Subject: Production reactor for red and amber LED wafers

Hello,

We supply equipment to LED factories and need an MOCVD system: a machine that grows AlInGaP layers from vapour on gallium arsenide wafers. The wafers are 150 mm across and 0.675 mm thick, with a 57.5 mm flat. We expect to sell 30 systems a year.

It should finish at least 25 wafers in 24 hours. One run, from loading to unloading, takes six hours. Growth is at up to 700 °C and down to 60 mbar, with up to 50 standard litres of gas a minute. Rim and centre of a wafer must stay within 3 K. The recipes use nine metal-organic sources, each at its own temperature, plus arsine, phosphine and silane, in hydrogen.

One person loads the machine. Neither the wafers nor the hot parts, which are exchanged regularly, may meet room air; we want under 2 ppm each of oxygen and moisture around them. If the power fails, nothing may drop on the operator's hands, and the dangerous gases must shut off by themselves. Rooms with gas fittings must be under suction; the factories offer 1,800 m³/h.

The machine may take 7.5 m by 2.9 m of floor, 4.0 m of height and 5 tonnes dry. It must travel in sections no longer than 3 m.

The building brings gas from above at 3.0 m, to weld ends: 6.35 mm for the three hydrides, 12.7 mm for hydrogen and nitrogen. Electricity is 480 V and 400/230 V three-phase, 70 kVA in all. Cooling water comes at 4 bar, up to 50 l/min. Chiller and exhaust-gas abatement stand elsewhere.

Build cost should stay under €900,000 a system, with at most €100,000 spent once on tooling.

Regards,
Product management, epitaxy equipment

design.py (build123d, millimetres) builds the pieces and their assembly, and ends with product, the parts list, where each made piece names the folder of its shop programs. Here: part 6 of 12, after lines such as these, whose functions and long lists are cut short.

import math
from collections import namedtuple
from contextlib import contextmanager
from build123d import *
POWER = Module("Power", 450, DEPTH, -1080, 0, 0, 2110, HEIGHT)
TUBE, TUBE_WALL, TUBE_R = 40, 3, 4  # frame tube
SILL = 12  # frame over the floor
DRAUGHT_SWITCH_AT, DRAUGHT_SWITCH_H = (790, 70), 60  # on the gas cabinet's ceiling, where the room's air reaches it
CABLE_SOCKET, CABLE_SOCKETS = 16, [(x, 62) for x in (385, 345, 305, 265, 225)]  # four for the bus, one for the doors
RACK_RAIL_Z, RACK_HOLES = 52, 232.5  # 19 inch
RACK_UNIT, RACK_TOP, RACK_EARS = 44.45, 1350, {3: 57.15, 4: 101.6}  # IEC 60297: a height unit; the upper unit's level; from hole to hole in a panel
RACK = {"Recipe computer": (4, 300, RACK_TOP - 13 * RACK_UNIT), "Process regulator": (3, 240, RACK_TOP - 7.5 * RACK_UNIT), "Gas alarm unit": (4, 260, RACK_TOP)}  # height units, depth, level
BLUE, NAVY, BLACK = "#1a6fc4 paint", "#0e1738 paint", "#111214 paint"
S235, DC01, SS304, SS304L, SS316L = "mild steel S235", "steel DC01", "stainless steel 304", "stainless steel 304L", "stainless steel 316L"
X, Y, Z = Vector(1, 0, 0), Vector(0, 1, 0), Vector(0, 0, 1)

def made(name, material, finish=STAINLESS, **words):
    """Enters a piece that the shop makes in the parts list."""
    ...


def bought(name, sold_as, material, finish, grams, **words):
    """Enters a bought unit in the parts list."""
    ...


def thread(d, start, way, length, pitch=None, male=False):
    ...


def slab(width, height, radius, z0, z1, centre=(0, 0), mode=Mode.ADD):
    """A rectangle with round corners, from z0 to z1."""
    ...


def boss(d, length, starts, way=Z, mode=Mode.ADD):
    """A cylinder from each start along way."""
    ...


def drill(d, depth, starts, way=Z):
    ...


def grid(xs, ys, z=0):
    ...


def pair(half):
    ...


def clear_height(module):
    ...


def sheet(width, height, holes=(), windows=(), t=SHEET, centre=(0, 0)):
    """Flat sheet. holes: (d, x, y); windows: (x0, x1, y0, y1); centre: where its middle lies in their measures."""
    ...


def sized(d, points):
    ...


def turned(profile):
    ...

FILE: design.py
@bought("Draught switch", "differential pressure switch, opens under 25 Pa, hollow stem M16, plug M12, 24 V", "PA6", "grey plastic", 150, threads=[thread(CABLE_SOCKET, (0, 0, 0), -Z, 12, 0.75, male=True)])
def make_draught_switch():  # feels the gas cabinet's suction against the room
    return turned([(3, -12), (8, -12), (8, 0), (30, 0), (30, 45), (6, 45), (6, DRAUGHT_SWITCH_H), (0, DRAUGHT_SWITCH_H), (0, 5), (3, 5)])


@bought("Bulkhead socket", "gas-tight M12 bulkhead socket, thread M16", "brass", "chrome", 30, threads=[thread(CABLE_SOCKET, (0, 0, 0), -Z, 12, 0.75, male=True)])
def make_bulkhead_socket():
    return turned([(0, -24), (6, -24), (6, -12), (8, -12), (8, 0), (10, 0), (10, 4), (6, 4), (6, 14), (0, 14)])


@made("Rack rail", S235, NAVY)
def make_rack_rail():
    high = clear_height(POWER) - 100
    return sheet(20, high, sized(6, grid([2.5], [z + rise for units, _, z in RACK.values() for rise in pair(RACK_EARS[units] / 2)])), t=4, centre=(0, SILL + TUBE + clear_height(POWER) / 2))


def rack_unit(piece):
    """19 inch: its panel lies on z = 0, its case behind."""
    units, deep, _ = RACK[piece]
    high = RACK_UNIT * units - 0.8
    with BuildPart() as unit:
        slab(482.6, high, 1, -3, 0)
        slab(440, high - 4, 0, 0, deep)
        slab(180, high / 2, 3, -3, -2, (-70, 0), Mode.SUBTRACT)
        boss(16, 5, grid((70, 110, 150), [0], -3), -Z)
        drill(6.6, 3, grid(pair(RACK_HOLES), pair(RACK_EARS[units] / 2)), -Z)
    return unit.part


@bought("Recipe computer", "industrial computer 19 inch 4 U, 230 V 250 W", "steel", "black paint", 9000)
def make_recipe_computer():
    return rack_unit("Recipe computer")


@bought("Gas alarm unit", "hydride and hydrogen gas monitor 19 inch 4 U, 230 V 60 W", "steel", "light grey paint", 6000)
def make_gas_alarm_unit():
    return rack_unit("Gas alarm unit")


@bought("Process regulator", "temperature, pressure and motor regulator 19 inch 3 U, 24 V 150 W", "steel", "aluminium", 4500)
def make_process_regulator():
    return rack_unit("Process regulator")


# ================================================================ where each copy lies, what holds it, and when it goes in
PLACES, BODIES, JOINS, JOINTS, STOPS, BENDS, HARNESSES, ORDER = {}, {"frame": []}, [], [], [], [], [], []
OPEN_STEPS = [ORDER]  # the last is the group that is being built
NAMED = {}  # copies that a later module builds on


def at(point, way=Z, x_dir=None):
    """A place whose z runs along way."""
    return Plane(Vector(point), x_dir or (Y if abs(way.X) > 0.9 else X), way).location


def spot(where, point):
    return (where * Pos(Vector(point))).position


def heading(where, way):
    return spot(where, way) - where.position


def place(piece, *places, body=None):
    """Adds copies of a piece and gives their names."""
    known = PLACES.setdefault(piece, [])
    names = [f"{piece}-{len(known) + k + 1}" for k in range(len(places))]
    known += places
    if body:
        BODIES.setdefault(body, []).extend(names)
    return names


def place_of(copy):
    piece, number = copy.split("-")
    return PLACES[piece][int(number) - 1]


def put(names, *moves, **words):
    """A step of the order. The moves lead from the copies' place outward."""
    step = {"put": list(names), **words}
    if len(moves) == 1:
        step |= {"from": list(moves[0].normalized()), "travel": moves[0].length}
    elif moves:
        step["path"] = [list(move) for move in moves]
    OPEN_STEPS[-1].append(step)
    return names


@contextmanager
def group(name, *moves):
    """What is put inside is built aside, and goes in as one."""
    OPEN_STEPS.append([])
    yield
    steps = OPEN_STEPS.pop()
    OPEN_STEPS[-1].append({"group": name, "steps": steps})
    put(["@" + name], *moves)


def join(how, these, those):
    """Joins copies in pairs, or each of several to one."""
    for k in range(max(len(these), len(those))):
        JOINS.append([these[k % len(these)], those[k % len(those)], how])
    return these


def weld(these, *others):
    for those in others:
        join("weld", these, those)
    return these
